**Hand-over after the customer visit: shelf-scanning robot**

The customer is the state-owned wine and spirits retailer. Its staff still check shelves by hand. It wants a mobile robot that drives the aisles during opening hours and photographs the shelves for gaps and wrong price labels. The tender covers 200 robots a year. Works cost must stay under €8,000 each, and the buyer pays no tooling.

**Pictures.** Shelves start 160 mm above the floor and end at 2.0 m. They are photographed from 600 mm away, and neighbouring pictures overlap by 20 per cent. The robot keeps up 0.25 m/s along a shelf. Aisles are one-way, so it must take either side in the same direction of travel. Displays at the aisle ends are photographed head on.

**Size.** At most 550 mm wide, 600 mm long, 2.2 m high and 60 kg.

**Floors.** It travels at 1 m/s between aisles, climbs 12 per cent ramps and crosses 8 mm lift sills at full speed.

**Power.** 24 V, 7 hours on a charge, 87 W on average. It must use the docks already in the stores: two contacts 200 mm apart, 60 mm above the floor, 29 V and 10 A, with an infrared beacon.

**Public use.**
- An emergency stop to IEC 60947-5-5 halts it within 0.4 m on a level, dry floor. The button may be struck with 200 N.
- It stays upright when pushed with 20 N at 1.9 m height.
- Its base takes 250 N from above, and its front takes a 300 N knock.
- Staff can push a stopped robot aside, even with a flat battery.
- A technician changes the battery in the store, with the robot standing on its wheels.

**Our side.** We have machining, sheet metal, welding, coating, plastics forming and printing in house. Foundries, moulders, extruders, spring makers and board assemblers are within reach.

---

**What the shop floor does to a tall robot**

I budget 45 kg. Adding up the pieces gives about 51 kg, so I work with 500 N. A 12 per cent ramp then pulls back with 60 N. A push of 20 N at 1.9 m is 38 N m at the floor. A shift takes 87 W × 7 h = 609 Wh. The height, the narrow base and the push pull against each other, so the heavy pieces go low and the wheels go far out.

**Seeing a whole shelf without stopping**

With 60 degrees of upright view, a camera 600 mm away sees 2 × 600 × tan 30° = 693 mm. Three cameras with 20 per cent overlap span 1,801 mm, and the shelves need 1,840. I use four, at 485, 885, 1,405 and 1,898 mm. They see from 139 to 2,244 mm, and the widest step, 520 mm, still overlaps by 25 per cent.

They must look left, right and ahead. Fixed cameras on three faces would be twelve, with the computing to match, and the cost aim rules that out. Four cameras fixed ahead would need the whole robot to turn to the shelf and back. At 45 degrees a second that takes 4 s for each step of about 0.7 m, or 0.17 m/s before it has driven at all. So four cameras stand on a mast that swivels 90 degrees each way.

**The swivel is chosen for its bearing**

Turning the mast is easy. Its inertia is about 0.023 kg m², and reaching 90 degrees a second in a quarter of a second takes 0.15 N m. The bearing has the hard work. The 20 N push acts 1.6 m above the output face, which is 32 N m against 129 allowed while running. An 8 mm sill at 1.2 m/s may whip the mast with about 370 N m against 770 static. That is an estimate to be tested.

A size 25 hollow-shaft actuator has that bearing, a brake and an encoder. Its 17 N m rated torque is far more than needed, so the controller limits it to 5. It stands on a 12 mm aluminium base bolted to both frame walls. A welded steel pedestal on its output holds an 80 × 40 aluminium spine, and the mast's shells carry no load. Two screw heads under the pedestal meet a rubber-sleeved post at 93 degrees, so the leads cannot be wound up.

**Keeping upright and keeping grip**

Two drive wheels and one castor make a triangle 380 mm wide and about as long. With the weight at its best place, the edges lie 117 mm away: 58 N m. Four castors at 154 mm to each side and 188 mm fore and aft do better. Even with the wheels trailing 18 mm inward, it takes 500 N × 0.136 m = 68 N m to overturn the robot on them.

At shoulder height, 1.4 m, that is a push of only 49 N. So four acetal feet are screwed under the floor plate, beside the castor brackets that stiffen it. Their outer edges lie 230 mm from the middle and 13 mm above the floor; a sill takes 8 of those 13, and the crest of a 12 per cent ramp takes 10. They help least when the castor wheels trail 12 mm outward and stand 166 mm from the middle; further out, the castors themselves hold more. The robot then leans by 13 / 64 = 0.2 before it stands on the feet. With its weight centred about 0.3 m up, 0.23 - 0.3 × 0.2 = 0.17 m is left, which is 85 N m. The near tyre bears about 140 N of the weight 40 mm further in, and that costs 6 N m. So 79 N m are left, or 56 N.

With four rigid castors, fixed drive wheels would hang 11 mm clear at the foot of the ramp. Each wheel therefore slides on two 12 mm posts, 16 mm each way. Four springs of about 1.75 N/mm, pressed in by 22 mm, give 154 N. With the weight of the wheels, the tyres carry about 240 N. Stiffer springs would add grip but unload the castors that steady the mast.

Each 165 mm hub motor gives 8 N m, or 97 N at the floor, so two have three times the ramp's pull without a gearbox. At 200 rpm they could do 1.7 m/s; the controller holds 1.2. A sill at speed strikes a castor with an estimated 1,400 N. The castors therefore hang on 4 mm steel channels, tabbed and welded to a 6 mm floor plate.

**Stopping it, and moving it when stopped**

Each motor has a 6 N m spring-applied brake. Together they give 12 / 0.0825 = 145 N, or 2.8 m/s². From 1.2 m/s that is 0.25 m, plus 0.05 m while they close.

The stop button lies 95 mm behind the mast's axis and is struck downward. It stays inside the castors at every mast angle, so a blow cannot tip the robot. A push button under its housing opens the brakes while staff wheel the robot by that housing. With a flat pack, a key through an 8 mm hole in each fender does the same.

**A short bumper for a slow approach**

The bumper has 10 mm of travel, and its switches open after 1.5. A stroke for full speed would use up the length. The laser scanner and range sensors slow the robot to 0.1 m/s first. Braking at 2 m/s² then takes 2.5 mm.

**Two hundred sets of covers**

Injection tools for covers this large cannot be recovered at 200 a year within €8,000. The covers are thermoformed ABS, mostly 2.5 mm thick. That asks for draft, round corners and one even wall. Screw bosses cannot be formed in, so sawn ABS blocks are bonded on in a jig.

Frame and brackets are laser-cut and bent, which needs no tools of their own. The wheel carriers are milled because their bush bores must be parallel. The spine is extruded to its own section and sawn to length. The window bezel is small, round and needed 800 times a year, so it alone earns a mould.

**Power and leads**

A bought 24 V, 30 Ah pack holds 720 Wh and lies low in the middle. The actuator, motors, driver, castors, computers and sensors are bought too. The servo driver sits on a shelf above the pack, and the computers and the power board sit on a deck above that.

The five mast leads run inside the spine and down the actuator's hollow shaft. Ties in the spine and under the deck leave about half a metre to twist, so 90 degrees stays near the 180 degrees a metre of robot cable. Each supply has its own plug, which fits no socket of another supply.

**Building and opening it**

Castors, feet, frame, wheel modules, bumper and battery go onto the floor plate, then the front and side covers and the deck. The mast is built on a bench and bolted through the deck, and its leads are plugged in on the open deck. Top cover, mast shells, collar and rear panel follow.

For a battery change, four screws free the rear panel, and two more, turned with a short angled key from behind, free the retainer. The pack then slides out backwards on ramped rails. For the boards, the collar, its plate and the top cover slide up the mast.

**Check against the brief**

- Shelf from 160 mm to 2.0 m, 20 per cent overlap: met on paper with 139 to 2,244 mm and 25 per cent, if lens and sensor give 60 degrees; to be tested.
- 0.25 m/s, either side, end displays: the layout allows all three. Scanning is planned at 0.3 m/s; sharpness, and the picture rate for 20 per cent overlap along the shelf, to be tested.
- Size: met, 490 × 538 × 2,000 mm.
- Mass: about 51 kg against 60, to be weighed.
- 1 m/s: met, 1.2.
- Ramp: motor force met. At its foot the springs relax and the tyres carry about 160 N, so 60 N of pull needs a friction of 0.37. A wet ramp is to be tested. A mopped floor gives only about 0.32, so the springs' preload has to be worked out afresh first.
- 8 mm sill: to be tested at speed. From rest the front castors need about 112 N of push, which takes a friction near 0.5.
- 24 V: met. Seven hours use 85 per cent of the pack if the mean is 87 W; to be tested.
- Dock: contacts met, 200 mm apart at 60 mm; 29 V and 10 A met, with 2.5 mm² leads and 15 A fuses; homing on the beacon to be tested.
- Stop within 0.4 m: met, 0.30 m, where friction is 0.6. A mopped floor takes about 0.5 m. IEC 60947-5-5 is not shown: the button's purchase line must name it, and its maker certify it.
- 200 N on the button: met in the ledge's bend. At 50 mm from it the blow gives about 80 MPa in 84 × 3 mm aluminium, which yields at about 160. But only friction keeps the ledge's two screws from sliding down the spine's grooves, and they clamp through the ABS shell, which creeps. Their grip has to be worked out.
- 20 N at 1.9 m: it stays up, with 38 N m against the 71 that overturn it, but it rocks. The castors carry about 260 N, so the far pair lifts at 35 N m, or 18 N. Ballast up to 60 kg would make that 25 N.
- 250 N on the base: to be tested.
- 300 N on the front: met in the middle of either bar, where the backing plate sees about 2 MPa; between the bars, where the sensors sit, and at the corners to be tested.
- Pushing aside: met, as button or key opens both brakes and no gears drag.
- Battery change: met. The 170 mm pack leaves between contact holders 174 mm apart, and no wheel is lifted.
- €8,000: not costed. That has to be done before release, and must include the forming tools, the spine's die and the bezel's mould, since the buyer pays for none. Formed covers, four cameras in place of twelve and gearless wheels serve it.

Weak spots remain. A 100 N shove at shoulder height overturns the robot. Sideways the feet hold a steady 56 N. Fore and aft there are none, and the castors are 170 mm away with their wheels trailing inward. The sprung tyres follow the floor for 16 mm, so the robot leans by 16 / 170 = 0.094 before they lift, and 500 N × (0.17 - 0.3 × 0.094) m = 71 N m or 51 N overturns it. A sudden shove needs less, because the robot swings onto its feet; how much less is to be tested. Ballast up to 60 kg (589 N) must raise the 51 N, but only to about 60, and it costs ramp grip and stopping distance. Where a litre of steel finds room low down, and how much of it a wet ramp allows, have to be worked out.

The rear has two ultrasonic sensors but no bumper, so the controller holds backing to 0.1 m/s. That makes a touch gentler but doesn't end it: protection behind the robot is missed. The rear panel needs a switching edge that stops the motors as the bumper does. Its shape round the charging contacts, its fit in the docks and an input for it, since the sockets of both hubs are taken, have to be worked out.

The bumper protects only at creeping speed, so protection at full speed is missed. The laser scanner must be a safety-rated one that stops the wheels itself, with a field longer than the stop on a mopped floor; its price and size have to be worked out.

Ballast, edge and safety-rated scanner are not in the model that follows. I hold back its release until they are.

design.py (build123d, millimetres) builds the pieces and their assembly, and ends with product, the parts list, where each made piece names the folder of its shop programs. Its other words: bodies: what moves as one, the first standing still; joins: how the copies of a body hold; joints: a tree, each at 0 in the pose drawn; holds_by: the pair that keeps a setting, or hand, or load; stops: copies that meet at the end of a range; followers: pushed along until they touch; rolls: how it runs on the floor; springs: their two ends; cables: drawn only; order: each copy with the way it comes from, and how far; show: about six seconds of the product at work; along: threaded on before the wire is fixed; yearly: how many are made in a year; spec: the ratings, loads, sizes and flows of such a product; drives: what moves each axis. Part 1 of 5:

FILE: design.py
import functools
import math

from build123d import *


# Covers of the base. A plan is half width, half length, corner radius, crown of the sides, crown of the ends.
WALL = 2.5  # formed covers
DRAFT = 1.5
SEAM = 0.5
BOND = 0.18  # glue line on formed covers
GROUND = 22  # clearance under covers and floor plate
BODY_PLAN = (239, 262, 88, 1200, 2500)
BODY_TOP = 207
SEAM_Y = 184  # the side panels end here
FENDER_X, FENDER_W, FENDER_TOP, FENDER_LEAN = 245, 170, 160, 3.5
FRONT_BOTTOM = 101.5
BAY_W, BAY_BOTTOM, BAY_R, BAY_TAPER = 345, 109, 28, 5
BAY_DEPTH, BAY_T, BAY_LAP, BAY_SLOPE, BAY_EDGE = 19, 2, 4, 30, 3
BAY_FLOOR_W, BAY_FLOOR_BOTTOM = 318, 120
LIGHT_ANGLE, LIGHT_W, LIGHT_H, LIGHT_R = 55, 68, 15, 4  # about the corner's centre, from straight ahead
LIGHT_BACK, LIGHT_LAP, LIGHT_BOSS, LIGHT_PITCH = 70, 10, 4, 50
LIGHT_BOARD, LIGHT_PLUG = (60, 18, 1.6), (0, -4.5)
LIGHT_SCREW_Z, LIGHT_BOARD_Z = 199, 196
POCKET_W, POCKET_H, POCKET_Z, POCKET_Y = 250, 154, 117, 250  # flat of the rear panel
VENT_X, VENT_Z, VENT_W, VENT_PITCH, VENT_L, VENT_COUNT = 27, 76, 4.5, 8, 42, 5  # the cooling air leaves behind the pack's case, away from all terminals
KEY_HOLE = 8  # in each fender, for the key that opens the brake by hand
GRILLE_D, GRILLE_PITCH = 3, 7
ISLAND_NOSE, ISLAND_SHOULDER, ISLAND_X, ISLAND_REAR = 142, 95, 196, 228  # back wall of the scanner slot
ISLAND_R, ISLAND_DRAFT, ISLAND_EDGE = 50, 10, 5
ISLAND_HOLE = (256, 304, 20, 53)  # width, length, radius, centre
COVER_PLAN = (231, 250, 86, 1200, 2500)
COVER_RIM, COVER_TOP, COVER_EDGE = 238, 318, 6
COVER_T, COVER_HOLE = 4, 168  # its wall, and the round opening under the collar, in which the pedestal turns
COVER_SCREWS = [(x, s * y) for s in (-1, 1) for x, y in ((-111, 90), (0, 95), (111, 90))]  # sunk flush under the collar's flange
RESTS = [(s * x, y) for s in (-1, 1) for x, y in ((112, -206), (205, -108), (205, 80), (88, 200))]  # pillars with rubber tips carry the cover
HATCH_AT, HATCH_W, HATCH_L, HATCH_R = (187, -18), 54, 90, 12
WELL_DEPTH, WELL_FLOOR, WELL_LAP, WELL_LEDGE, WELL_PITCH, MAGNET_PITCH = 8, 2, 5, 4, (28, 48), 68
FINGER_W, FINGER_DEEP = 22, 11  # notch in the hatch, over a pocket in the well's ledge; it lies outward, clear of the turning collar
MAGNET_D, MAGNET_T = 6, 3
BLOCK_L, BLOCK_W, BLOCK_H, BLOCK_HOLE = 22, 24, 10, 15  # screw blocks, bonded while screwed to a jig in the trimming nest; their screws have 1.5 of play
INSERT_D, INSERT_L = 5, 8  # heat-set, M4
SIDE_BLOCK_Y, BAY_BLOCK_X, PROP_X, PROP_H, LINER_BLOCK = 125, 135, 100, 100, (160, 60)

# Bumper. It is drawn on the body's plan, and stands ahead of it by more than its travel.
BUMPER_AHEAD, BUMPER_INSET, BUMPER_GAP = 13, 4, 1.5
BAND_TOP, BRIM_T, BRIM_UNDER = 94, 6, 10  # the brim on the band runs in under the front panel
LIP_TOP, LIP_ROOT, LIP_AHEAD, LIP_INSET = 27, 31, 2, 1
FLUTES = ((44, 12, 4), (106, 115, 5))  # centre from the middle, radius, depth
SLIT_W, SLIT_H, SLIT_DEEP, SLIT_Z, SLIT_SHIFT, NOTCH_TOP = 18, 4.5, 4, 40, 14.5, 30
SONAR_Z, SONAR_D, SONAR_RING, SONAR_L, SONAR_ANGLE = 64, 14, 19, 16, 12
RANGER_Z, RANGER_W, RANGER_H, RANGER_R, RANGER_L, RANGER_ANGLE = 72, 36, 22, 2.5, 14, 34
BUMPER_TRAVEL = 10  # the switches open after 1.5; the rest stops the robot from the 0.1 m/s at which it nears an obstacle
BAR_Z, BAR_T, BAR_BACK, BAR_W, BAR_SCREW_X = 44, 12, 233, 276, 80  # two bars spread a kick
BACKING_T = 8  # a plate joins the bars and carries the pins
GUIDE_L, GUIDE_W, GUIDE_H, GUIDE_SCREWS, GUIDE_SEAT = 184, 40, 45, (128, 24), (11, 9)
PIN_Z, PIN_X, PIN_D, RETURN_X, TRIP_X = 62, 80, 8, 28, 46  # pins, springs and switches across the guide, at half the bumper's height
PIN_SLOT = (11, 8.3)  # close in height and wide across, so that the bumper swings under a hit on its corner and does not jam
RETURN_BORE, TRIP_D, WASHER = 8.5, 10, (5.3, 10, 1)  # the switch has an M10 x 1 thread
RETURN_D, RETURN_WIRE, RETURN_COILS, RETURN_FREE, RETURN_SEAT = 8, 0.8, 12, 38, (15, 3)  # 9 N each at rest

# Mast and collar
HEIGHT, MAST_W, MAST_EDGE = 2000, 130, 7
MAST_D, MAST_SEAM, MAST_BOTTOM = 90, 5, 420
WINDOW_Z = (485, 885, 1405, 1898)
WINDOW_D, BEZEL_PROUD = 100, 3.5
PANE_D, PANE_T, BEZEL_HOLE, BEZEL_DEPTH, BEZEL_TUBE, BEZEL_EYE, BEZEL_WALL = 96, 2, 92, 17, 7, 22, 2
SCOOP_L, SCOOP_W, SCOOP_DEPTH, SCOOP_END, SCOOP_START = (125, 248, 223, 208), 86, 6, 1.5, 32
SHELL_SCREW_Z = (540, 980, 1460, 1850)
FLANGE_PLAN = (148, 150, 95, 500, 500)
FLANGE_EDGE = 4  # the flange's rim is turned down over the collar plate
COLLAR_TOP, COLLAR_FOOT, COLLAR_HEAD, COLLAR_R, COLLAR_EDGE, COLLAR_ROOT = 438, (200, 128), (146, 112), 14, 3, 6
COLLAR_HOLE = (132, 98, 5)
COLLAR_SCOOP_Y, COLLAR_SCOOP_Z = 52, 366
COLLAR_SCREWS = [(x, s * y) for s in (-1, 1) for x, y in ((-111, 90), (0, 82), (111, 90))]
SPINE_W, SPINE_D, SPINE_TOP, SPINE_WALL = 80, 40, 1950, 2
GROOVE_X, GROOVE_W, GROOVE_LIP, GROOVE_DEEP, GROOVE_ROOM = 28, 8, 4.5, 12.2, 14  # slot 8 of aluminium profiles
LEAD_D, LEAD_HOLE, SPINE_HOLE, LEAD_EXIT_Z = 4, (13.5, 8, 1.5), 25, 375  # the camera plate's hole steadies a USB-C plug
STOP_Z, STOP_Y, STOP_LEAD_Z = SHELL_SCREW_Z[1], 50, 928  # the stop button stands behind the mast and is struck downward, well inside the castors
LEDGE_Z, LEDGE_W, LEDGE_L, LEDGE_H, LEDGE_R = 955, 84, 82, 37, 8  # its yellow ledge
HOUSING_H, HOUSING_WALL, HOUSING_BOSS, HOUSING_Y, HOUSING_PITCH = 52, 3, 12, 46, (68, 56)  # under the ledge; it is the grip by which the robot is wheeled
RELEASE_X = 26  # the brake release lies under the grip, where no blow meant for the stop button finds it
PLATE_W, PLATE_H, PLATE_T = 116, 52, 3  # camera plate
CAMERA_W, CAMERA_PITCH, CAMERA_POST, CAMERA_H, LENS_D, LENS_TIP = 38, 32, 6, 13, 14, 34  # M12 board camera
FOAM_D, FOAM_BORE, FOAM_T, FOAM_FITTED = 35, 15, 6, 4
FOOT_W, FOOT_L, FOOT_T, FOOT_EARS = 110, 106, 6, (164, 62)  # pedestal flange; its ears carry the collar and the stop screws
UPRIGHT_T, UPRIGHT_W, UPRIGHT_H, UPRIGHT_TOE, UPRIGHT_HEEL = 4, 97, 106, 40, 20
UPRIGHT_BOLTS = (22, 54, 86)

# Swivel. Mast and collar look ahead in transit, and turn to either side so that the cameras face the shelf while the robot drives along it
SWIVEL_RANGE, OVERRUN = 90, 3  # each way; past it, the head of a screw under the pedestal meets the buffer on the end post, so that the leads are never wound up
END_R, END_D, END_H, END_TAP, END_NOSE, END_HEAD, END_BUFFER = 66, 20, 46, 16, 24, 10, (26, 12)  # the end post stands before the actuator
SWIVEL_D, SWIVEL_H, SWIVEL_PILOT, SWIVEL_PILOT_L, SWIVEL_CIRCLE = 110, 48, 80, 10, 96  # hollow-shaft actuator of size 25, from its seat to its output face; its bearing takes the mast's whip at a sill
SWIVEL_STEP, SWIVEL_NECK = 32, 95  # above its bearing the case steps in, and clears the buffer
OUTPUT_D, OUTPUT_T, OUTPUT_PROUD, OUTPUT_PILOT, OUTPUT_PILOT_L, OUTPUT_CIRCLE = 76, 14, 4, 40, 4, 60
SWIVEL_SHAFT, SWIVEL_BORE, SWIVEL_PLAY, SWIVEL_BOSS = 31, 26, 0.1, (56, 60, 14, 32)  # the boss for its sockets: width, reach, height, level; the stop screws pass over it
SWIVEL_SCREWS, SWIVEL_TAP, PILOT_PLAY = 8, 12, 0.4  # M5, in case and output alike
BASE_W, BASE_L, BASE_T, DOWEL_X, DOWEL_D, DOWEL_HOLE = 244, 128, 12, 80, 6, 6.5  # carries the actuator from frame wall to frame wall
BASE_WASHER = (6.4, 12, 1.6)  # ISO 7089, under the bolts' heads on the base's wide holes
DECK_OPENING, DECK_EYE, DECK_EYE_D = 112, (24, -82), 25  # the leads go down through the actuator, and the cameras' come up again before the image computer
SPINE_TIE_Z, SPINE_TIE_PITCH, STOP_LEAD_D = 650, 14, 5  # one tie holds the mast's five leads to the inside of the spine's front wall
BUNDLE = ((-4.5, 2), (-0.5, 2), (-2.5, 5.5), (1.5, 6), (4, 2.5))  # the cameras' leads and the stop lead under it: across, and off the wall
CAMERA_TIE_X, STOP_TIE_X, DECK_TIE_Y = 80, 4, 70  # three ties hold them under the deck, before and behind the swivel's base
COLLAR_GAP, COLLAR_POST, COLLAR_POST_PITCH = 2, 10, (148, 40)  # the collar's rim runs this clear of the top cover
COLLAR_BAR, COLLAR_RAIL, COLLAR_PLATE_HOLE = (242, 26, 87), 18, 134  # collar plate: its bars' length, width and place; it passes over the closed mast

# Chassis
FLOOR_PLAN, FLOOR_Y, FLOOR_T = (231, 257, 82, 1200, 2500), -3, 6  # its edge backs the bumper's lip 0.7 past the end of its travel
FLOOR_HOLE = 90  # lightens the plate between the frame walls, where the pack's steel case covers it
TILT_FOOT, TILT_AT, TILT_PITCH, TILT_BEVEL = (28, 32, 9), (216, 98), 16, 3  # feet that catch the robot as it tips sideways; 13 above the floor, they clear an 8 mm sill and the crest of a 12 % ramp, which takes 10
SHEET, BEND_R = 3, 3  # bent brackets
WHEEL_D, WHEEL_W, TRACK, WHEEL_CUT_X, WHEEL_CUT_L = 165, 46, 380, 163, 156  # 6.5 inch hub motors; their openings run out to the plate's edge, and pass the brakes
CASTOR_X, CASTOR_Y, CASTOR_CUT = 154, 188, 108  # as far out in the corners as the plate's rim allows; the wheel sweeps 102
MOUTH_BACK = 20  # the rear wells are open to the plate's corners
BRACKET_W, BRACKET_T, BRACKET_HEEL, BRACKET_TOE, BRACKET_NOSE, BRACKET_ARCH = 76, 4, 100, 44, 20, 39  # lengths from the castor's axis; it bears the 1400 N of an 8 mm sill at full speed
TAB_Y, TAB_L, TAB_H, TAB_SLOT = 72, 16, 5, (19, 4.6)  # a tab under each cheek finds a slot in the floor plate
FRAME_X, FRAME_L, FRAME_EDGE, FRAME_BOLT_X, FRAME_BOLT_Y = 93, 144, 123, 111, (-50, 0, 50)
FRAME_WINDOW, DECK_SCREW_Y = (32, 64, 85), 25  # the window ends before the motor's lead reaches the wall
GUSSET_L, GUSSET_H, GUSSET_TOE, GUSSET_EDGE, GUSSET_SCREW = 292, 100, 16, 111, (105, 135)  # each wall's foot runs on beside the castor brackets, and backs the floor plate there
FRAME_HOLE = 7.5  # the shelf sets the walls' distance, and these holes take its scatter
MOTOR_LEAD_D, TIE_Y, TIE_PITCH, TIE_HOLE, TIE_W, TIE_T = 6, 90, 9, 4.5, 3.6, 1.1  # a tie holds each motor's lead to the wall, far enough from the axle for the suspension's travel
POST_X, POST_Y, POST_D, POST_TOP, POST_TAP, POST_CHAMFER = 143, 45, 12, 170, 19, 0.8  # hardened shaft, ground to h6
SLEEVE_D, SLEEVE_BORE = 25, 12.2  # backs the upper stop ring and centres the spring
TRAVEL, STOP_T, STOP_BORE = 16, 4, 11.6  # suspension, each way; the foot and the crest of a 14 % ramp take 13
CARRIER_W, CARRIER_L, CARRIER_H, CARRIER_R, CARRIER_NOTCH, BUSH_LEAD = 34, 122, 66, 5, 58, 0.4
AXLE_D, AXLE_FLATS, AXLE_BORE, AXLE_GROOVE = 17, 14, 9, 17.1
CAP_L, CAP_T, CAP_GAP, CAP_PITCH, CAP_TAP = 52, 14, 0.5, (18, 34), 17  # its screws take 7 N m
SPRING_D, SPRING_WIRE, SPRING_COILS, SPRING_FREE = 32, 2.2, 5, 78  # 40 N each as fitted: half the weight is on the tyres for grip, half on the castors to steady the mast
YOKE_L, YOKE_EDGE, YOKE_TOP, YOKE_SCREW_Z = 124, 159, 202, 190
BATTERY = (170, 254, 96)
PAD, PAD_FITTED, PAD_Z, HEADROOM = (80, 20, 4), 3, 50, 1.5  # cellular rubber at both ends of the pack, squeezed; play above it
RAIL_L, RAIL_W, RAIL_T, RAIL_H, RAIL_FENCE, RAIL_X, RAIL_PITCH, RAIL_SINK = 280, 20, 5, 14, 5, 78, 220, 1
RAMP_ANGLE, RAMP_TIP = 15, 0.8  # both ends of a rail lead the pack in
RETAINER_W, RETAINER_H, RETAINER_FOOT, RETAINER_SCREW = 140, 40, 30, (60, 19)
SHELF_T, SHELF_FRONT, SHELF_RIM, SHELF_RIM_END, SHELF_BACK_W, SHELF_BACK_TOP = 4, 74, 32, 200, 168, 203
SHELF_SCREW_Y, SHELF_SCREW_Z, SHELF_HOLE_X, SHELF_HOLE_D = 64, 157, 9, 25
FUSE_X, SPEAKER_X, REAR_Z, REAR_SCREW, REAR_GAP = -41, 48, 173, (76, 188), 30  # the main fuse lies under its cover, behind the rear panel
FUSE_BASE, FUSE_H, FUSE_WALL, FUSE_PITCH, FUSE_EARS, FUSE_LUG = (60, 26, 12), 26, 1.5, 30, 38, 15.5  # holder for a MIDI link to ISO 8820-5, with M5 studs
STAND_W, STAND_NECK, STAND_TOP, STAND_FOOT, STAND_SCREW = 160, 100, 186, 30, (66, 19)  # sensor stand
STAND_NOSE, STAND_LIP = 213, 136
SCANNER_Y, SCANNER_BASE, SCANNER_D, SCANNER_TOP, SCANNER_PITCH = -182, (74, 18), 70, 236, 36
DEPTH_Z, DEPTH_CAMERA, DEPTH_PITCH = 152, (90, 25, 22), 45
HOLDER_X, HOLDER_W, HOLDER_D, HOLDER_H, HOLDER_PITCH, HOLDER_SCREW_Y = 100, 26, 18, 117, 14, 236
REAR_SONAR_Z, BEACON_Z = 104, 131  # each holder has an ultrasonic sensor and a receiver for the dock's beacon
CONTACT_L, CONTACT_TAP, CONTACT_CHAMFER = 18.5, 11, 1.5  # longer than the holder is deep: the terminal bears on brass alone
CONTACT_Z, CONTACT_D, CONTACT_H, CONTACT_SHANK, CONTACT_BORE, HOLDER_SCREW_Z = 60, 20, 8, 8.05, 8, 84  # the shank is knurled
DECK_T, DECK_INSET, PILLAR_H = 4, 6.5, 70
DECK_SLOT_Y, DECK_SLOT = 120, (26, 96)  # way for cables and cooling air
FAN_AT, INLET_W, INLET_PITCH, INLET_L = (-128, -160), 6, 10, (36, 50, 56, 50, 36)  # draws from the scanner slot, beside the image computer
BOARD, BOARD_Y, BOARD_POST, BOARD_HOLE, BOARD_R = (150, 92, 1.6), 189, 10, 3.2, 2  # power board, on the deck: plugs and fuses are reached with the cover slid up the mast
BOARD_SCREWS = [*[(s * 66, t * 40) for s in (-1, 1) for t in (-1, 1)], (-32, -12), (22, -22)]
CHARGE_PEG, CHARGE_PEG_D = (3.5, -5.6), 1.8  # locates the charge header, a Mega-Fit
CONTACTOR_AT, RESISTOR_AT, PRECHARGE_AT, EAR_PITCH = (40, 72), (-50, 76), (-16, 72), 50

# Plugs: nose width, height, depth; body width, height, length. Sizes of USB-A, USB-C, RJ45, Micro-Fit, JST GH, PH and PHD, XT30, XT60, XT90 and a 5.08 terminal plug.
# Each supply has a plug of its own, which enters no socket of another
PLUGS = {"USB plug": (12, 4.5, 8, 15, 8, 18), "USB-C plug": (8.3, 2.4, 6.5, 12, 6.5, 10), "Network plug": (11.7, 8, 12, 13, 10, 16), "Power plug": (10, 7, 8, 12, 10, 12),
         "Signal plug": (7, 4, 5, 9, 6, 7), "Battery plug": (20, 9, 10, 24, 13, 22), "Motor plug": (28, 11, 10, 32, 15, 22), "Stop plug": (10, 6, 6, 12, 8, 7),
         "Driver plug": (19, 4.6, 8, 21, 8, 12), "Resistor plug": (10.2, 5.2, 6, 12, 7, 12), "Computer plug": (9.8, 8.4, 8, 12, 12, 12), "Loudspeaker plug": (5.8, 4.5, 5, 8, 6, 7),
         "Swivel power plug": (13.5, 6.2, 8, 16, 8.2, 16), "Swivel bus plug": (8, 5, 5, 10, 7, 7)}
PLUG_GRIP = 0.04  # the nose is this much wider than its socket
# Cased units: size, and their screw holes
COMPUTER, COMPUTER_AT, COMPUTER_EARS = (150, 100, 36), (0, -175), [(x, y) for x in (-82, 82) for y in (-35, 35)]
NAVIGATOR, NAVIGATOR_AT, NAVIGATOR_EARS = (84, 100, 32), (140, 152), [(0, -57), (0, 57)]
SWITCH, SWITCH_AT, SWITCH_EARS = (60, 100, 32), (-174, -5), [(0, -57), (0, 57)]
ROUTER, ROUTER_AT, ROUTER_EARS = (84, 64, 32), (-140, 152), [(0, -39), (0, 39)]
DRIVER, DRIVER_AT, DRIVER_EARS = (126, 97, 31), (0, -16), [(x, y) for x in (-68, 68) for y in (-12, 36)]
HUB, HUB_Z, HUB_EARS = (96, 36, 20), 84, [(-55, 0), (55, 0)]
REAR_HUB, REAR_HUB_AT, REAR_HUB_EARS = (58, 30, 20), (-38, 176), [(0, -22), (0, 22)]
ESTOP_DEEP, ESTOP_BLOCK = 47, (20, 38)  # the stop button's depth under the top of its ledge, and its two contact blocks
EAR_T, EAR_W = 3, 14
# Sockets of each unit: plug, place, the way it faces
SOCKETS = {
    "Image computer": [*[("USB plug", (x, 50, 24), (0, 1, 0)) for x in (-33, -15, 15, 33)], ("Network plug", (-60, 50, 23), (0, 1, 0)), ("Computer plug", (62, 50, 23), (0, 1, 0))],
    "Navigation controller": [*[(plug, (-42, y, 22), (-1, 0, 0)) for plug, y in (("USB plug", -32), ("USB plug", -15), ("Signal plug", 0), ("Power plug", 15), ("Loudspeaker plug", 30))],
                              ("Network plug", (24, -50, 23), (0, -1, 0))],
    "Network switch": [*[("Network plug", (30, y, 23), (1, 0, 0)) for y in (-32, -12, 28)], ("Power plug", (30, 8, 23), (1, 0, 0))],
    "Wireless router": [("Network plug", (42, -16, 23), (1, 0, 0)), ("Power plug", (42, 14, 23), (1, 0, 0))],
    "Servo driver": [*[("Motor plug", (x, -48.5, 16), (0, -1, 0)) for x in (-40, 40)], *[(plug, (x, 36, 31), (0, 0, 1)) for plug, x in (("Signal plug", 44), ("Driver plug", 22), ("Resistor plug", -2), ("Swivel bus plug", 56))]],
    "Sensor hub": [*[("Signal plug", (x, -6, 20), (0, 0, 1)) for x in range(-39, 40, 13)], ("Signal plug", (48, 12, 10), (1, 0, 0))],
    "Rear hub": [("Signal plug", (x, 0, 20), (0, 0, 1)) for x in range(-22, 23, 11)],
    "Stop button contacts": [("Stop plug", (0, -ESTOP_BLOCK[1] / 2, STOP_LEAD_Z - LEDGE_Z - PLATE_T), (0, -1, 0))],
    "Camera board": [("USB-C plug", (0, 0, -1), (0, 0, -1))],
    "Battery": [("Battery plug", (0, BATTERY[1] / 2, 78), (0, 1, 0))],
    "Laser scanner": [("Signal plug", (12, 37, 9), (0, 1, 0))],
    "Depth camera": [("USB-C plug", (45, 0, 11), (1, 0, 0))],
    "Swivel actuator case": [(plug, (x, SWIVEL_BOSS[1], SWIVEL_BOSS[3]), (0, 1, 0)) for plug, x in (("Swivel power plug", -18), ("Swivel bus plug", 18))],
}
# Headers of the power board, from its middle
HEADERS = {"supply": (-48, -38), "charge": (-62, 20), "main switch": (-28, -37), "computer": (-15, -38), "coil": (-2, -38), "stop": (11, -37), "driver": (26, -37), "hub": (43, -38), "rear hub": (43, -28),
           "left light": (44, -14), "right light": (44, -5), "navigator": (40, 38), "fan": (25, 38), "switch": (13, 38), "router": (1, 38)}

# Heights and places that follow
FLOOR_TOP = GROUND + FLOOR_T
LINER_Z = BODY_TOP + SEAM
AXLE_Z = WHEEL_D / 2
CARRIER_Z = FLOOR_TOP + STOP_T + TRAVEL
SLEEVE_Z = CARRIER_Z + CARRIER_H + TRAVEL + STOP_T
SPRING_FITTED = POST_TOP - CARRIER_Z - CARRIER_H
CAP_Z = AXLE_Z + AXLE_FLATS / 2
BATTERY_Z = FLOOR_TOP + RAIL_T
SHELF_Z = BATTERY_Z + BATTERY[2] + HEADROOM + RAIL_T
SHELF_TOP = SHELF_Z + SHELF_T
SHELF_BACK = POCKET_Y - WALL - REAR_GAP
DECK_TOP = COVER_TOP - COVER_T - PILLAR_H
BOARD_Z = DECK_TOP + BOARD_POST
DECK_Z = DECK_TOP - DECK_T
BASE_TOP = DECK_TOP + BASE_T
FOOT_Z = BASE_TOP + SWIVEL_H
FOOT_TOP = FOOT_Z + FOOT_T
COLLAR_RIM = COVER_TOP + COLLAR_GAP
FLANGE_TOP = COLLAR_RIM + PLATE_T + WALL
SPINE_BACK = MAST_D / 2 - WALL
SPINE_FRONT = SPINE_BACK - SPINE_D
PLATE_FRONT = SPINE_FRONT - PLATE_T
STAND_BACK = BATTERY[1] / 2 + PAD_FITTED
UPPER_BAR_Z = BAND_TOP - BAR_T / 2
BACKING_Y = BACKING_T - BAR_BACK - BUMPER_AHEAD
GUIDE_Y = BACKING_Y + BUMPER_TRAVEL + GUIDE_W / 2
RETURN_FITTED = sum(RETURN_SEAT) + BUMPER_TRAVEL
LEAN = math.tan(math.radians(DRAFT))
WING_X = MAST_W / 2 - WALL - (MAST_SEAM - PLATE_FRONT) * LEAN - BLOCK_HOLE
SIDES = (-1, 1)
LOW = (Align.CENTER, Align.CENTER, Align.MIN)
HIGH = (Align.CENTER, Align.CENTER, Align.MAX)
UP, DOWN, AHEAD, BACK = (0, 0, 1), (0, 0, -1), (0, -1, 0), (0, 1, 0)
CLEAR = {3: 3.4, 4: 4.5, 5: 5.5, 6: 6.6, 8: 9}  # ISO 273 medium
PITCH = {3: 0.5, 4: 0.7, 5: 0.8, 6: 1, 8: 1.25, 10: 1, 12: 0.5, 16: 1, 22: 1}
CLINCH = {5: (6.4, 8.7, 2), 6: (8.7, 11, 4)}  # shank, body, height
SUNK = 2.24  # ISO 10642 head over its thread


def at(point, way=UP, x=None):
    """A place whose z axis points the given way."""
    return Location(Plane(point, x or ((1, 0, 0) if abs(Vector(way).X) < 0.5 else Vector(UP).cross(Vector(way))), way))


def corner(a, b, r, side, end):
    """Centre of a plan's corner."""
    x = y = 0
    for _ in range(20):
        x = a - side + math.sqrt((side - r) ** 2 - y ** 2)
        y = b - end + math.sqrt((end - r) ** 2 - x ** 2)
    return x, y


def plan(sizes, inset=0, z=0, y=0):
    """A square with crowned sides and round corners, drawn in by inset."""
    a, b, r, side, end = sizes
    centre = Vector(corner(*sizes))
    p, q = (centre + (centre - Vector(c)).normalized() * (r - inset) for c in ((a - side, 0), (0, b - end)))
    with BuildSketch(Plane((0, y, z))) as outline:
        with BuildLine():
            for s in SIDES:
                ThreePointArc((s * p.X, -s * p.Y), (s * (a - inset), 0), p * s)
                RadiusArc(p * s, q * s, inset - r)
                ThreePointArc(q * s, (0, s * (b - inset)), (-s * q.X, s * q.Y))
                RadiusArc((-s * q.X, s * q.Y), (-s * p.X, s * p.Y), inset - r)
        make_face()
    return outline.sketch


def bent(corners, t=SHEET, r=BEND_R):
    """Section of a bent sheet, from the corners of its middle line."""
    points = [Vector(c) for c in corners]
    normals = [Vector(UP).cross(b - a).normalized() for a, b in zip(points, points[1:])]
    mitres = [normals[0], *((m + n) / (1 + m.dot(n)) for m, n in zip(normals, normals[1:])), normals[-1]]
    with BuildSketch() as section:
        with BuildLine():
            Polyline(*[p - m * t / 2 for p, m in zip(points, mitres)], *[p + m * t / 2 for p, m in zip(points, mitres)][::-1], close=True)
        make_face()
        for p, m, before, after in zip(points[1:-1], mitres[1:], normals, normals[1:]):
            inward = m * math.copysign(t / 2, before.cross(after).Z)
            fillet(section.vertices().sort_by_distance(p - inward)[0], r + t)
            fillet(section.vertices().sort_by_distance(p + inward)[0], r)
    return section.sketch


def dish(floor, w, h, r, depth, slope=45, grow=0):
    """A formed dish that widens from its floor, grown all round by a wall."""
    edge = grow * math.tan(math.radians(45 - slope / 2))
    with BuildPart() as body:
        for z, g in ((-grow, edge), (depth, edge + (depth + grow) * math.tan(math.radians(slope)))):
            with BuildSketch(floor.offset(z)):
                RectangleRounded(w + 2 * g, h + 2 * g, r + g)
        loft(ruled=True)
    return body.part


def leaning(point, way, degrees):
    """An upright plane that faces the given way and leans back."""
    return Plane(point, Vector(UP).cross(Vector(way)), Vector(way) + Vector(UP) * math.tan(math.radians(degrees)))


def on_corner(side, angle, radius, z):
    """A plane at a front corner of the body that faces outward, y up."""
    x, y = corner(*BODY_PLAN)
    way = Vector(side * math.sin(math.radians(angle)), -math.cos(math.radians(angle)), 0)
    return leaning(Vector(side * x, -y, z) + way * radius, way, 0)


def bay_y(z, wall=0):
    """Depth of the bay's flat at a height."""
    return -(BODY_PLAN[1] - (z - GROUND) * LEAN - BAY_DEPTH - wall)


def wall_block(sizes, rim, way, along, z):
    """Place of a block on the inside of a cover: of a side if the way runs along x, else of an end."""
    half, crown = sizes[abs(way[1])::3]
    reach = math.sqrt((crown - WALL - (z - rim) * LEAN) ** 2 - (BLOCK_W / 2) ** 2)
    out = Vector(way) * math.sqrt(1 - (along / crown) ** 2) + Vector(abs(way[1]), abs(way[0])) * along / crown
    return at(Vector(way) * (half - crown) + Vector(UP) * z + out * reach, UP, -out)


def block_hole(place, z=0):
    return (place * Pos(BLOCK_HOLE, 0, z)).position


def flat(points):
    return [(p.X, p.Y) for p in points]


def grid(x, y, centre=(0, 0)):
    """Four points, x and y apart."""
    return [(centre[0] + s * x / 2, centre[1] + t * y / 2) for s in SIDES for t in SIDES]


def bolt_circle(d, count=SWIVEL_SCREWS):
    """Points on a circle, none of them on an axis."""
    return flat(place.position for place in PolarLocations(d / 2, count, 180 / count).local_locations)


def moved(points, by):
    return [(x + by[0], y + by[1]) for x, y in points]


BAND_R = BODY_PLAN[2] - BUMPER_INSET
BAND_Y = BODY_PLAN[1] - BUMPER_INSET
BUMPER_END = SEAM_Y + BUMPER_TRAVEL + BUMPER_GAP - BUMPER_AHEAD
CASTORS = grid(2 * CASTOR_X, 2 * CASTOR_Y)
POSTS = grid(2 * POST_X, 2 * POST_Y)
FRAME_BOLTS = [(s * FRAME_BOLT_X, y) for s in SIDES for y in FRAME_BOLT_Y]
LOW_BLOCKS = [wall_block(BODY_PLAN, GROUND, (s, 0), t * SIDE_BLOCK_Y, FLOOR_TOP) for s in SIDES for t in SIDES]
TOP_BLOCKS = [*[wall_block(BODY_PLAN, GROUND, (s, 0), t * SIDE_BLOCK_Y, LINER_Z - BLOCK_H) for s in SIDES for t in SIDES],
              *[at((s * BAY_BLOCK_X, bay_y(LINER_Z - BLOCK_H, BAY_T), LINER_Z - BLOCK_H), UP, BACK) for s in SIDES]]
PROP_BLOCKS = [at((s * PROP_X, bay_y(FLOOR_TOP + PROP_H, BAY_T), FLOOR_TOP + PROP_H), UP, BACK) for s in SIDES]
LINER_BLOCKS = [at((s * LINER_BLOCK[0], LINER_BLOCK[1] - BLOCK_HOLE, DECK_Z - WALL - BOND - BLOCK_H), UP, BACK) for s in SIDES]
MAST_BLOCKS = [at((s * (WING_X + BLOCK_HOLE), PLATE_FRONT, z), AHEAD, (-s, 0, 0)) for z in WINDOW_Z for s in SIDES]
TABS = [(x + s * (BRACKET_W - BRACKET_T) / 2, y - math.copysign(TAB_Y, y)) for x, y in CASTORS for s in SIDES]
GUSSET_SCREWS = grid(2 * GUSSET_SCREW[0], 2 * GUSSET_SCREW[1])
TILT_FEET = grid(2 * TILT_AT[0], 2 * TILT_AT[1])
TILT_SCREWS = [(x, y + s * TILT_PITCH / 2) for x, y in TILT_FEET for s in SIDES]
HOUSING_SCREWS = grid(*HOUSING_PITCH, (0, HOUSING_Y))
WELL_POSTS = grid(*WELL_PITCH, HATCH_AT)
COLLAR_POSTS = grid(*COLLAR_POST_PITCH)
CASE_SCREWS, OUTPUT_SCREWS = bolt_circle(SWIVEL_CIRCLE), bolt_circle(OUTPUT_CIRCLE)
END_ANGLE = math.radians(SWIVEL_RANGE + OVERRUN) + 2 * math.asin((END_BUFFER[0] + END_HEAD) / 4 / END_R)
END_SCREWS = [(s * END_R * math.sin(END_ANGLE), -END_R * math.cos(END_ANGLE)) for s in SIDES]
DECK_EYES = [(s * DECK_EYE[0], DECK_EYE[1]) for s in SIDES]
CAMERA_TIES, STOP_TIE = [(s * CAMERA_TIE_X, -DECK_TIE_Y) for s in SIDES], (STOP_TIE_X, DECK_TIE_Y)
BOARD_HOLES = moved(BOARD_SCREWS, (0, BOARD_Y))
PROPS = flat(block_hole(b) for b in PROP_BLOCKS)
RAIL_Y = RAIL_L / 2 - SHELF_FRONT
STAND_SCREWS = [(s * STAND_SCREW[0], -STAND_BACK - STAND_SCREW[1]) for s in SIDES]
RETAINER_SCREWS = [(s * RETAINER_SCREW[0], STAND_BACK + RETAINER_SCREW[1]) for s in SIDES]
HOLDER_SCREWS = [(s * HOLDER_X + t * HOLDER_PITCH / 2, HOLDER_SCREW_Y) for s in SIDES for t in SIDES]
DECK_UNIT_SCREWS = moved(COMPUTER_EARS, COMPUTER_AT) + moved(NAVIGATOR_EARS, NAVIGATOR_AT) + moved(SWITCH_EARS, SWITCH_AT) + moved(ROUTER_EARS, ROUTER_AT)
SHELF_UNIT_SCREWS = moved(DRIVER_EARS, DRIVER_AT) + moved(REAR_HUB_EARS, REAR_HUB_AT) + [(x, y + s * EAR_PITCH / 2) for x, y in (CONTACTOR_AT, RESISTOR_AT, PRECHARGE_AT) for s in SIDES]
FUSE_SCREWS = [(FUSE_X, REAR_Z + s * FUSE_EARS / 2) for s in SIDES]
REAR_SCREWS = [*[(s * REAR_SCREW[0], REAR_SCREW[1]) for s in SIDES], *[(s * HOLDER_X, HOLDER_SCREW_Z) for s in SIDES]]
LIGHT_SCREWS = [(s * LIGHT_PITCH / 2, LIGHT_SCREW_Z - LIGHT_BOARD_Z) for s in SIDES]
GRILLE = [(SPEAKER_X + i * GRILLE_PITCH, REAR_Z + j * GRILLE_PITCH) for i in range(-2, 3) for j in range(-2, 3) if abs(i * j) < 4]


# Covers. Each has a form: its outside, or with a wall, its inside, which is also its forming tool.

def body_form(wall, z0, z1):
    with BuildPart() as form:
        extrude(plan(BODY_PLAN, wall + (z0 - GROUND) * LEAN, z0), z1 - z0, taper=DRAFT)
    return form.part


def front_form(wall=0, past=0):
    with BuildPart() as form:
        add(body_form(wall, FRONT_BOTTOM - past, BODY_TOP + past))
        split(bisect_by=Plane.XZ.offset(SEAM_Y - past), keep=Keep.TOP)
    return form.part


BAY_FLOOR = leaning((0, bay_y(0), 0), AHEAD, DRAFT)


def bay_outline(lap=0, face=Plane.XZ):
    """The bay seen from the front, open above."""
    top, bottom = BODY_TOP + 20, BAY_BOTTOM - lap
    half = [BAY_W / 2 + lap - (BODY_TOP - z) * math.tan(math.radians(BAY_TAPER)) for z in (bottom, top)]
    with BuildSketch(face) as outline:
        Polygon((-half[0], bottom), (half[0], bottom), (half[1], top), (-half[1], top), align=None)
        fillet(outline.vertices().group_by(Axis.Y)[0], BAY_R + lap)
    return outline.sketch


def light_notch(side):
    """Open above and toward the panel's end."""
    with BuildSketch(on_corner(side, LIGHT_ANGLE, LIGHT_BACK, BODY_TOP)) as notch:
        with Locations((side * 6, 0)):
            RectangleRounded(LIGHT_W + 12, 2 * LIGHT_H, LIGHT_R)
    return notch.sketch


def make_front_panel():
    with BuildPart() as panel:
        add(front_form())
        add(front_form(WALL, 2), mode=Mode.SUBTRACT)
        extrude(bay_outline(), 300, dir=AHEAD, mode=Mode.SUBTRACT)
        for side in SIDES:
            extrude(light_notch(side), 30, mode=Mode.SUBTRACT)
    return panel.part


def bay_form(wall=0, past=0):
    floor = leaning((0, bay_y(BODY_TOP), BODY_TOP), AHEAD, DRAFT)
    with BuildPart() as form:
        add(body_form(WALL + BOND + wall, BAY_BOTTOM - 2 * BAY_LAP - past, BODY_TOP + past))
        split(bisect_by=Plane.XZ.offset(SEAM_Y + 40 - past), keep=Keep.TOP)
        add(dish(floor, BAY_FLOOR_W, 2 * (BODY_TOP - BAY_FLOOR_BOTTOM), BAY_R - 6, BAY_DEPTH + 4, BAY_SLOPE, wall), mode=Mode.SUBTRACT)
        fillet(form.edges(Select.NEW).filter_by(lambda e: e.center().Z < BODY_TOP + past - 1), BAY_EDGE - wall)
    return form.part


def make_bay_window():
    with BuildPart() as window:
        add(bay_form())
        add(bay_form(BAY_T, 2), mode=Mode.SUBTRACT)
        extrude(bay_outline(BAY_LAP, BAY_FLOOR), 2 * BAY_DEPTH, both=True, mode=Mode.INTERSECT)
    return window.part


def side_form(wall=0, past=0):
    face = leaning((FENDER_X, 0, GROUND), (1, 0, 0), FENDER_LEAN)
    with BuildPart() as form:
        add(body_form(wall, GROUND - past - 1, BODY_TOP + past + 1))
        add(dish(Plane(face.origin, face.x_dir, -face.z_dir), FENDER_W - 2 * wall * math.tan(math.pi / 8), 2 * (FENDER_TOP - GROUND - wall * math.tan(math.pi / 8)),
                 FENDER_W / 2 - 2 - wall * math.tan(math.pi / 8), 24).translate(face.z_dir * -wall))
        with Locations((FENDER_X - 18, 0, (GROUND + BODY_TOP) / 2)):
            Box(40 + 2 * past, 2 * (SEAM_Y - SEAM + past), BODY_TOP - GROUND + 2 * past, mode=Mode.INTERSECT)
    return form.part


def make_side_panel():
    with BuildPart() as panel:
        add(side_form())
        add(side_form(WALL, 2), mode=Mode.SUBTRACT)
        with Locations(at((FENDER_X, 0, AXLE_Z), (1, 0, 0))):
            Hole(KEY_HOLE / 2)
    return panel.part


def rear_form(wall=0, past=0):
    with BuildPart() as form:
        add(body_form(wall, GROUND - past, BODY_TOP + past))
        split(bisect_by=Plane.XZ.offset(past - SEAM_Y), keep=Keep.BOTTOM)
        add(dish(leaning((0, POCKET_Y, POCKET_Z), BACK, 0), POCKET_W, POCKET_H, 14, 16, 45, wall), mode=Mode.SUBTRACT)
    return form.part


def rear_openings():
    """Air slots, and the holes of the charging contacts and the rear sensors."""
    with BuildSketch(Plane.XZ.offset(-POCKET_Y)) as openings:
        with Locations((0, VENT_Z)):
            with GridLocations(2 * VENT_X, VENT_PITCH, 2, VENT_COUNT):
                SlotOverall(VENT_L, VENT_W)
        with Locations(*[(s * HOLDER_X, z) for s in SIDES for z in (CONTACT_Z, REAR_SONAR_Z, BEACON_Z)]):
            Circle(CONTACT_D / 2 + 1)
    return openings.sketch


def make_rear_panel():
    with BuildPart() as panel:
        add(rear_form())
        add(rear_form(WALL, 2), mode=Mode.SUBTRACT)
        extrude(rear_openings(), 2 * WALL, both=True, mode=Mode.SUBTRACT)
        with BuildSketch(Plane.XZ.offset(-POCKET_Y)):
            with Locations(*REAR_SCREWS):
                Circle(CLEAR[5] / 2)
            with Locations(*GRILLE):
                Circle(GRILLE_D / 2)
        extrude(amount=2 * WALL, both=True, mode=Mode.SUBTRACT)
    return panel.part


def flute_centre(x, radius, depth):
    crown = BODY_PLAN[4] - BUMPER_INSET
    return -(BAND_Y - crown + math.sqrt(crown ** 2 - x ** 2)) - radius + depth


def bumper_form(wall=0, past=0):
    drop = wall * math.tan(math.atan2(LIP_AHEAD + BUMPER_INSET - LIP_INSET, LIP_ROOT - LIP_TOP) / 2)
    with BuildPart() as form:
        loft([plan(BODY_PLAN, LIP_INSET + wall, GROUND - past, -LIP_AHEAD), plan(BODY_PLAN, LIP_INSET + wall, LIP_TOP - drop, -LIP_AHEAD),
              plan(BODY_PLAN, BUMPER_INSET + wall, LIP_ROOT - drop), plan(BODY_PLAN, BUMPER_INSET + wall, BAND_TOP + past)], ruled=True)
        split(bisect_by=Plane.XZ.offset(BUMPER_END - past), keep=Keep.TOP)
        for x, radius, depth in FLUTES:
            foot = LIP_ROOT + 1.5 - wall * math.tan(math.pi / 8)
            with Locations(*[(s * x, flute_centre(x, radius, depth), foot) for s in SIDES]):
                Cone(radius + wall - depth - 0.5, radius + wall, depth + 0.5, align=LOW, rotation=(0, 0, -90), mode=Mode.SUBTRACT)
                with Locations((0, 0, depth + 0.5)):
                    Cylinder(radius + wall, BAND_TOP, align=LOW, rotation=(0, 0, -90), mode=Mode.SUBTRACT)
    return form.part


def bumper_slits(face):
    """A slit in the band and a notch in the lip."""
    with BuildSketch(face) as slits:
        with Locations((0, SLIT_Z)):
            RectangleRounded(SLIT_W, SLIT_H, 1.6)
        with Locations((0, NOTCH_TOP - 6)):
            RectangleRounded(SLIT_W, 12, 1.6)
    return slits.sketch


def ranger_opening(side):
    with BuildSketch(on_corner(side, RANGER_ANGLE, BAND_R, RANGER_Z)) as opening:
        RectangleRounded(RANGER_W, RANGER_H, RANGER_R)
    return opening.sketch


SLIT_FACES = [leaning((0, -BAND_Y, 0), AHEAD, 0), *[Plane(on_corner(s, RANGER_ANGLE, BAND_R, 0).location * Pos(-s * SLIT_SHIFT, 0)) for s in SIDES]]
SONAR_FACES = [on_corner(-1, SONAR_ANGLE, BAND_R, SONAR_Z), leaning((0, -BAND_Y, SONAR_Z), AHEAD, 0), on_corner(1, SONAR_ANGLE, BAND_R, SONAR_Z)]


def make_bumper():
    with BuildPart() as bumper:
        add(bumper_form())
        add(bumper_form(WALL, 2), mode=Mode.SUBTRACT)
        for face in SLIT_FACES:
            extrude(bumper_slits(face), 14, both=True, mode=Mode.SUBTRACT)
        for side in SIDES:
            extrude(ranger_opening(side), 10, both=True, mode=Mode.SUBTRACT)
        with Locations(*SONAR_FACES):
            Cylinder(SONAR_D / 2, 12, mode=Mode.SUBTRACT)
    return bumper.part


def bar_outline():
    with BuildSketch() as outline:
        add(plan(BODY_PLAN, BUMPER_INSET + WALL))
        with Locations((0, -BAR_BACK)):
            Rectangle(BAR_W, 40, align=(Align.CENTER, Align.MAX), mode=Mode.INTERSECT)
        for x, radius, depth in FLUTES:
            with Locations(*[(s * x, flute_centre(x, radius, depth)) for s in SIDES]):
                Circle(radius + WALL, mode=Mode.SUBTRACT)
        with Locations(*[(s * CASTOR_X, BUMPER_AHEAD - BUMPER_TRAVEL - CASTOR_Y) for s in SIDES]):
            Circle(CASTOR_CUT / 2, mode=Mode.SUBTRACT)  # pushed in, it still clears the castors
    return outline.sketch


def make_bumper_bar():
    with BuildPart() as bar:
        extrude(bar_outline(), BAR_T / 2, both=True)
        with Locations(*[at((s * BAR_SCREW_X, -BAR_BACK, 0), BACK) for s in SIDES]):
            Hole(INSERT_D / 2, INSERT_L + 4)
    return bar.part


def brim_outline():
    with BuildSketch() as outline:
        add(plan(BODY_PLAN, BUMPER_INSET))
        add(plan(BODY_PLAN, BRIM_UNDER, y=BUMPER_AHEAD), mode=Mode.SUBTRACT)
        split(bisect_by=Plane.XZ.offset(BUMPER_END), keep=Keep.TOP)
    return outline.sketch


def brim_slits():
    """The upper slits are grooves across the brim's underside."""
    with BuildSketch() as slits:
        with Locations(*[at(face.origin, UP, face.x_dir) for face in SLIT_FACES]):
            Rectangle(SLIT_W, 3 * SLIT_W)
    return slits.sketch


def make_bumper_brim():
    with BuildPart() as brim:
        extrude(brim_outline(), BRIM_T, dir=UP)
        extrude(brim_slits(), SLIT_DEEP, dir=UP, mode=Mode.SUBTRACT)
    return brim.part


BACKING_SCREWS = [(s * BAR_SCREW_X, z - PIN_Z) for z in (BAR_Z, UPPER_BAR_Z) for s in SIDES]

def make_bumper_backing():
    """About the middle of the pins, z toward the front; its back, at z = 0, meets the guide."""
    with BuildPart() as plate:
        with BuildSketch():
            with Locations((0, (BAR_Z + UPPER_BAR_Z) / 2 - PIN_Z)):
                RectangleRounded(GUIDE_L, UPPER_BAR_Z - BAR_Z + BAR_T, 4)
        extrude(amount=BACKING_T)
        with GridLocations(2 * PIN_X, 0, 2, 1):
            Hole(6 / 2)
        with Locations(*[at((s * RETURN_X, 0, 0), DOWN) for s in SIDES]):
            Hole(RETURN_BORE / 2, RETURN_SEAT[1])
        with Locations(*[at((x, y, 0), DOWN) for x, y in BACKING_SCREWS]):
            CounterSinkHole(CLEAR[4] / 2, SUNK * 2, counter_sink_angle=90)
    return plate.part


def liner_form(wall=0):
    """The island that closes the scanner slot at the back, standing on the slot's floor."""
    with BuildPart() as form:
        with BuildSketch(Plane.XY.offset(LINER_Z - 1)) as foot:
            Polygon((0, -ISLAND_NOSE), (ISLAND_X, -ISLAND_SHOULDER), (ISLAND_X, ISLAND_REAR), (-ISLAND_X, ISLAND_REAR), (-ISLAND_X, -ISLAND_SHOULDER), align=None)
            fillet(foot.vertices(), ISLAND_R)
            if wall:
                offset(amount=-wall / math.cos(math.radians(ISLAND_DRAFT)))
        extrude(amount=DECK_Z - wall - LINER_Z + 1, taper=ISLAND_DRAFT)
        fillet(form.edges().group_by(Axis.Z)[-1], ISLAND_EDGE - wall)
    return form.part


def liner_outline():
    return plan(BODY_PLAN, (LINER_Z - GROUND) * LEAN + SEAM, LINER_Z)


def liner_openings():
    with BuildSketch(Plane.XY.offset(LINER_Z)) as openings:
        with Locations((0, ISLAND_HOLE[3])):
            RectangleRounded(*ISLAND_HOLE[:3])
        with Locations((0, SCANNER_Y)):
            Circle(SCANNER_D / 2 + 2)
    return openings.sketch


LINER_SCREWS = flat(block_hole(b) for b in TOP_BLOCKS + LINER_BLOCKS)
LINER_RELIEFS = DECK_UNIT_SCREWS[len(COMPUTER_EARS):] + WELL_POSTS[:2]  # room for the tips of screws in the deck


def make_slot_liner():
    with BuildPart() as liner:
        add(liner_form())
        split(bisect_by=Plane.XY.offset(LINER_Z + 1))
        extrude(liner_outline(), WALL)
        add(liner_form(WALL), mode=Mode.SUBTRACT)
        extrude(liner_openings(), 50, mode=Mode.SUBTRACT)
        with Locations(*LINER_SCREWS, *LINER_RELIEFS, *PROPS):  # a driver reaches the front panel's screws from above the deck
            Hole(CLEAR[5] / 2)
    return liner.part


def cover_form(wall=0, past=0):
    with BuildPart() as form:
        extrude(plan(COVER_PLAN, wall - past * LEAN, COVER_RIM - past), COVER_TOP - wall - COVER_RIM + past, taper=DRAFT)
        fillet(form.edges().group_by(Axis.Z)[-1], COVER_EDGE - wall)
    return form.part


def cover_openings():
    with BuildSketch(Plane.XY.offset(COVER_TOP)) as openings:
        Circle(COVER_HOLE / 2)
        with Locations(HATCH_AT):
            RectangleRounded(HATCH_W, HATCH_L, HATCH_R)
    return openings.sketch


def make_top_cover():
    with BuildPart() as cover:
        add(cover_form())
        add(cover_form(COVER_T, 2), mode=Mode.SUBTRACT)
        extrude(cover_openings(), 2 * COVER_T, both=True, mode=Mode.SUBTRACT)
        with Locations(*[(x, y, COVER_TOP) for x, y in COVER_SCREWS]):
            CounterSinkHole(CLEAR[4] / 2, SUNK * 2, counter_sink_angle=90)
    return cover.part


def make_hatch():
    with BuildPart() as hatch:
        with BuildSketch():
            RectangleRounded(HATCH_W - 2 * SEAM, HATCH_L - 2 * SEAM, HATCH_R - SEAM)
            with Locations((-HATCH_W / 2, 0)):
                RectangleRounded(2 * FINGER_DEEP, FINGER_W, 8, mode=Mode.SUBTRACT)
        extrude(amount=COVER_T)
    return hatch.part


def make_switch_well():
    """Stands on the deck, carries the rim of the hatch's opening, and holds the main switch."""
    with BuildPart() as well:
        with BuildSketch():
            RectangleRounded(HATCH_W + 2 * WELL_LAP, HATCH_L + 2 * WELL_LAP, HATCH_R + WELL_LAP)
        extrude(amount=-WELL_DEPTH - WELL_FLOOR)
        with BuildSketch():
            RectangleRounded(HATCH_W - 2 * WELL_LEDGE, HATCH_L - 2 * WELL_LEDGE, HATCH_R - WELL_LEDGE)
            RectangleRounded(HATCH_W / 2, FINGER_W, 2, align=(Align.MAX, Align.CENTER))
        extrude(amount=-WELL_DEPTH, mode=Mode.SUBTRACT)
        with Locations(*[(0, s * MAGNET_PITCH / 2, -MAGNET_T) for s in SIDES]):
            Cylinder(MAGNET_D / 2 + 2, WELL_DEPTH - MAGNET_T, align=HIGH)
            Hole(MAGNET_D / 2 + 0.1, MAGNET_T)
        Hole(ROCKER_HOLE / 2 + 0.2)
        with GridLocations(*WELL_PITCH, 2, 2):
            Hole(CLEAR[4] / 2)
    return well.part


def make_light_lens():
    """About the corner's axis, facing -y; the board stands on two bosses behind it."""
    radius = BODY_PLAN[2] - (BODY_TOP - GROUND) * LEAN
    with BuildPart() as lens:
        with BuildSketch(Plane.XZ.offset(LIGHT_BACK)):
            RectangleRounded(LIGHT_W - SEAM, 2 * LIGHT_H - SEAM, LIGHT_R)
        extrude(amount=30)
        with Locations((0, 0, -SEAM / 2)):
            Cylinder(radius + SEAM, LIGHT_H, align=HIGH, rotation=(0, 0, 90), mode=Mode.INTERSECT)
        with BuildPart():
            tall = LIGHT_H + LIGHT_LAP
            with Locations((0, 0, -SEAM / 2)):
                Cone(radius - WALL + (tall + SEAM / 2) * LEAN, radius - WALL + SEAM / 2 * LEAN, tall, align=HIGH, rotation=(0, 0, 90))
            with Locations((0, -LIGHT_BACK, 0)):
                Box(LIGHT_W - 6, 30, 2 * tall, align=(Align.CENTER, Align.MAX, Align.CENTER), mode=Mode.INTERSECT)
        with Locations(*[at((s * LIGHT_PITCH / 2, LIGHT_BOSS - LIGHT_BACK, LIGHT_SCREW_Z - BODY_TOP), BACK) for s in SIDES]):
            Cylinder(3.25, LIGHT_BOSS, align=HIGH)
            Hole(1.15, 9)
    return lens.part


BLOCK_SECTION = [(0, 0), (BLOCK_L, 0), (BLOCK_L, BLOCK_H), (BLOCK_H * LEAN, BLOCK_H)]


def make_panel_block():
    """Bonded to a drafted wall with its bevelled face, at x = 0."""
    with BuildPart() as block:
        with BuildSketch(Plane.XZ):
            Polygon(*BLOCK_SECTION, align=None)
        extrude(amount=BLOCK_W / 2, both=True)
        with Locations((BLOCK_HOLE, 0, 0)):
            Hole(INSERT_D / 2)
    return block.part


def collar_form(wall=0, past=0):
    """The flared body, blended into its flange, whose rim hides the collar plate."""
    rise = COLLAR_TOP - FLANGE_TOP
    with BuildPart() as form:
        for z in (FLANGE_TOP - wall, COLLAR_TOP - wall):
            share = (z - FLANGE_TOP) / rise
            with BuildSketch(Plane.XY.offset(z)):
                RectangleRounded(*[foot + (head - foot) * share - 2 * wall * math.hypot(1, (foot - head) / 2 / rise) for foot, head in zip(COLLAR_FOOT, COLLAR_HEAD)], COLLAR_R - wall)
        loft(ruled=True)
        extrude(plan(FLANGE_PLAN, wall - past * LEAN, COLLAR_RIM - past), FLANGE_TOP - wall - COLLAR_RIM + past, taper=DRAFT)
        fillet(form.faces().filter_by(Plane.XY).sort_by(Axis.Z)[1].outer_wire().edges(), FLANGE_EDGE - wall)
        fillet(form.faces().filter_by(Plane.XY).sort_by(Axis.Z)[1].inner_wires()[0].edges(), COLLAR_ROOT + wall)
        floor = leaning((0, -COLLAR_SCOOP_Y, COLLAR_TOP), AHEAD, DRAFT)
        add(dish(floor, SCOOP_W - 2, 2 * (COLLAR_TOP - COLLAR_SCOOP_Z), SCOOP_W / 2 - 3, 14, 45, wall), mode=Mode.SUBTRACT)
        fillet(form.edges().group_by(Axis.Z)[-1], COLLAR_EDGE - wall)
    return form.part


def collar_opening():
    with BuildSketch(Plane.XY.offset(COLLAR_TOP)) as opening:
        RectangleRounded(*COLLAR_HOLE)
    return opening.sketch


def make_collar():
    with BuildPart() as collar:
        add(collar_form())
        add(collar_form(WALL, 2), mode=Mode.SUBTRACT)
        extrude(collar_opening(), 2 * WALL, both=True, mode=Mode.SUBTRACT)
        with Locations(*COLLAR_SCREWS):
            Hole(CLEAR[5] / 2)
    return collar.part


def mast_form(side, wall=0, past=0):
    """Half of the mast, from the seam to the front (-1) or to the rear (1)."""
    start = MAST_SEAM + side * (SEAM / 2 - past)
    half = MAST_W / 2 - wall - side * (start - MAST_SEAM) * LEAN
    with BuildPart() as form:
        with BuildSketch(leaning((0, start, HEIGHT - MAST_W / 2), (0, side, 0), 0)):
            Circle(half)
            Rectangle(2 * half, HEIGHT - MAST_W / 2 - MAST_BOTTOM + 30, align=(Align.CENTER, Align.MAX))
        extrude(amount=MAST_D / 2 - wall - side * start, taper=DRAFT)
        face = form.faces().filter_by(Plane.XZ).sort_by(Axis.Y)[-1 if side > 0 else 0]
        fillet(face.edges().sort_by(Axis.Z)[1:], MAST_EDGE - wall)
        split(bisect_by=Plane.XY.offset(MAST_BOTTOM - past))
        for z, length in zip(WINDOW_Z, SCOOP_L) if side < 0 else ():
            run = length + SCOOP_START
            floor = leaning((0, -MAST_D / 2 + (SCOOP_DEPTH + SCOOP_END) / 2, z + SCOOP_START - run / 2), AHEAD, math.degrees(math.atan2(SCOOP_DEPTH - SCOOP_END, run)))
            add(dish(floor, SCOOP_W, run, SCOOP_W / 2 - 2, SCOOP_DEPTH + 2, 45, wall), mode=Mode.SUBTRACT)
    return form.part


def window_openings():
    with BuildSketch(Plane.XZ.offset(MAST_D / 2)) as openings:
        with Locations(*[(0, z) for z in WINDOW_Z]):
            Circle(BEZEL_HOLE / 2)
    return openings.sketch


def make_mast_front():
    with BuildPart() as shell:
        add(mast_form(-1))
        add(mast_form(-1, WALL, 2), mode=Mode.SUBTRACT)
        extrude(window_openings(), 12, both=True, mode=Mode.SUBTRACT)
    return shell.part


def shell_slots():
    """The lowest holes locate the shell; long ones let it grow along the spine. The large one clears the grommet of the stop button's lead."""
    with BuildSketch(Plane.XZ.offset(-MAST_D / 2)) as slots:
        with Locations(*[(s * GROOVE_X, SHELL_SCREW_Z[0]) for s in SIDES]):
            Circle(CLEAR[5] / 2)
        with Locations(*[(s * GROOVE_X, z) for z in SHELL_SCREW_Z[1:] for s in SIDES]):
            SlotOverall(9, CLEAR[5], rotation=90)
        with Locations((0, STOP_LEAD_Z)):
            Circle(RUBBER_GROMMET_OD / 2 + 1)
    return slots.sketch


def make_mast_rear():
    with BuildPart() as shell:
        add(mast_form(1))
        add(mast_form(1, WALL, 2), mode=Mode.SUBTRACT)
        extrude(shell_slots(), 2 * WALL, both=True, mode=Mode.SUBTRACT)
    return shell.part


def bezel_section():
    """From the eye round the back to the rim, and home along the front."""
    tube, eye, seat = BEZEL_HOLE / 2 - 0.1, BEZEL_EYE / 2, BEZEL_PROUD - PANE_T
    return [(eye, -BEZEL_DEPTH), (FOAM_D / 2, -BEZEL_DEPTH), (tube - 0.6, -BEZEL_TUBE - 0.5), (tube - 0.1, -BEZEL_TUBE), (tube, 0), (WINDOW_D / 2, 0), (WINDOW_D / 2 - 0.1, BEZEL_PROUD),
            (PANE_D / 2 + 0.25, BEZEL_PROUD), (PANE_D / 2 + 0.2, seat), (tube - BEZEL_WALL, seat), (tube - BEZEL_WALL - 0.2, -BEZEL_TUBE + 1.2),
            (FOAM_D / 2 - 0.3, BEZEL_WALL - BEZEL_DEPTH), (eye + 0.05, BEZEL_WALL - BEZEL_DEPTH)]


def make_window_bezel():
    """Carries the pane, and tapers to a hood round the lens."""
    with BuildPart() as bezel:
        with BuildSketch(Plane.XZ) as section:
            Polygon(*bezel_section(), align=None)
            fillet([section.vertices().sort_by_distance(p)[0] for p in bezel_section()[10:12]], BEZEL_WALL / 2)
        revolve(axis=Axis.Z)
    return bezel.part


def make_camera_window():
    with BuildPart() as pane:
        Cylinder(PANE_D / 2, PANE_T, align=LOW)
    return pane.part


def make_light_seal():
    with BuildPart() as ring:
        Cylinder(FOAM_D / 2, FOAM_T, align=LOW)
        Hole(FOAM_BORE / 2)
    return ring.part
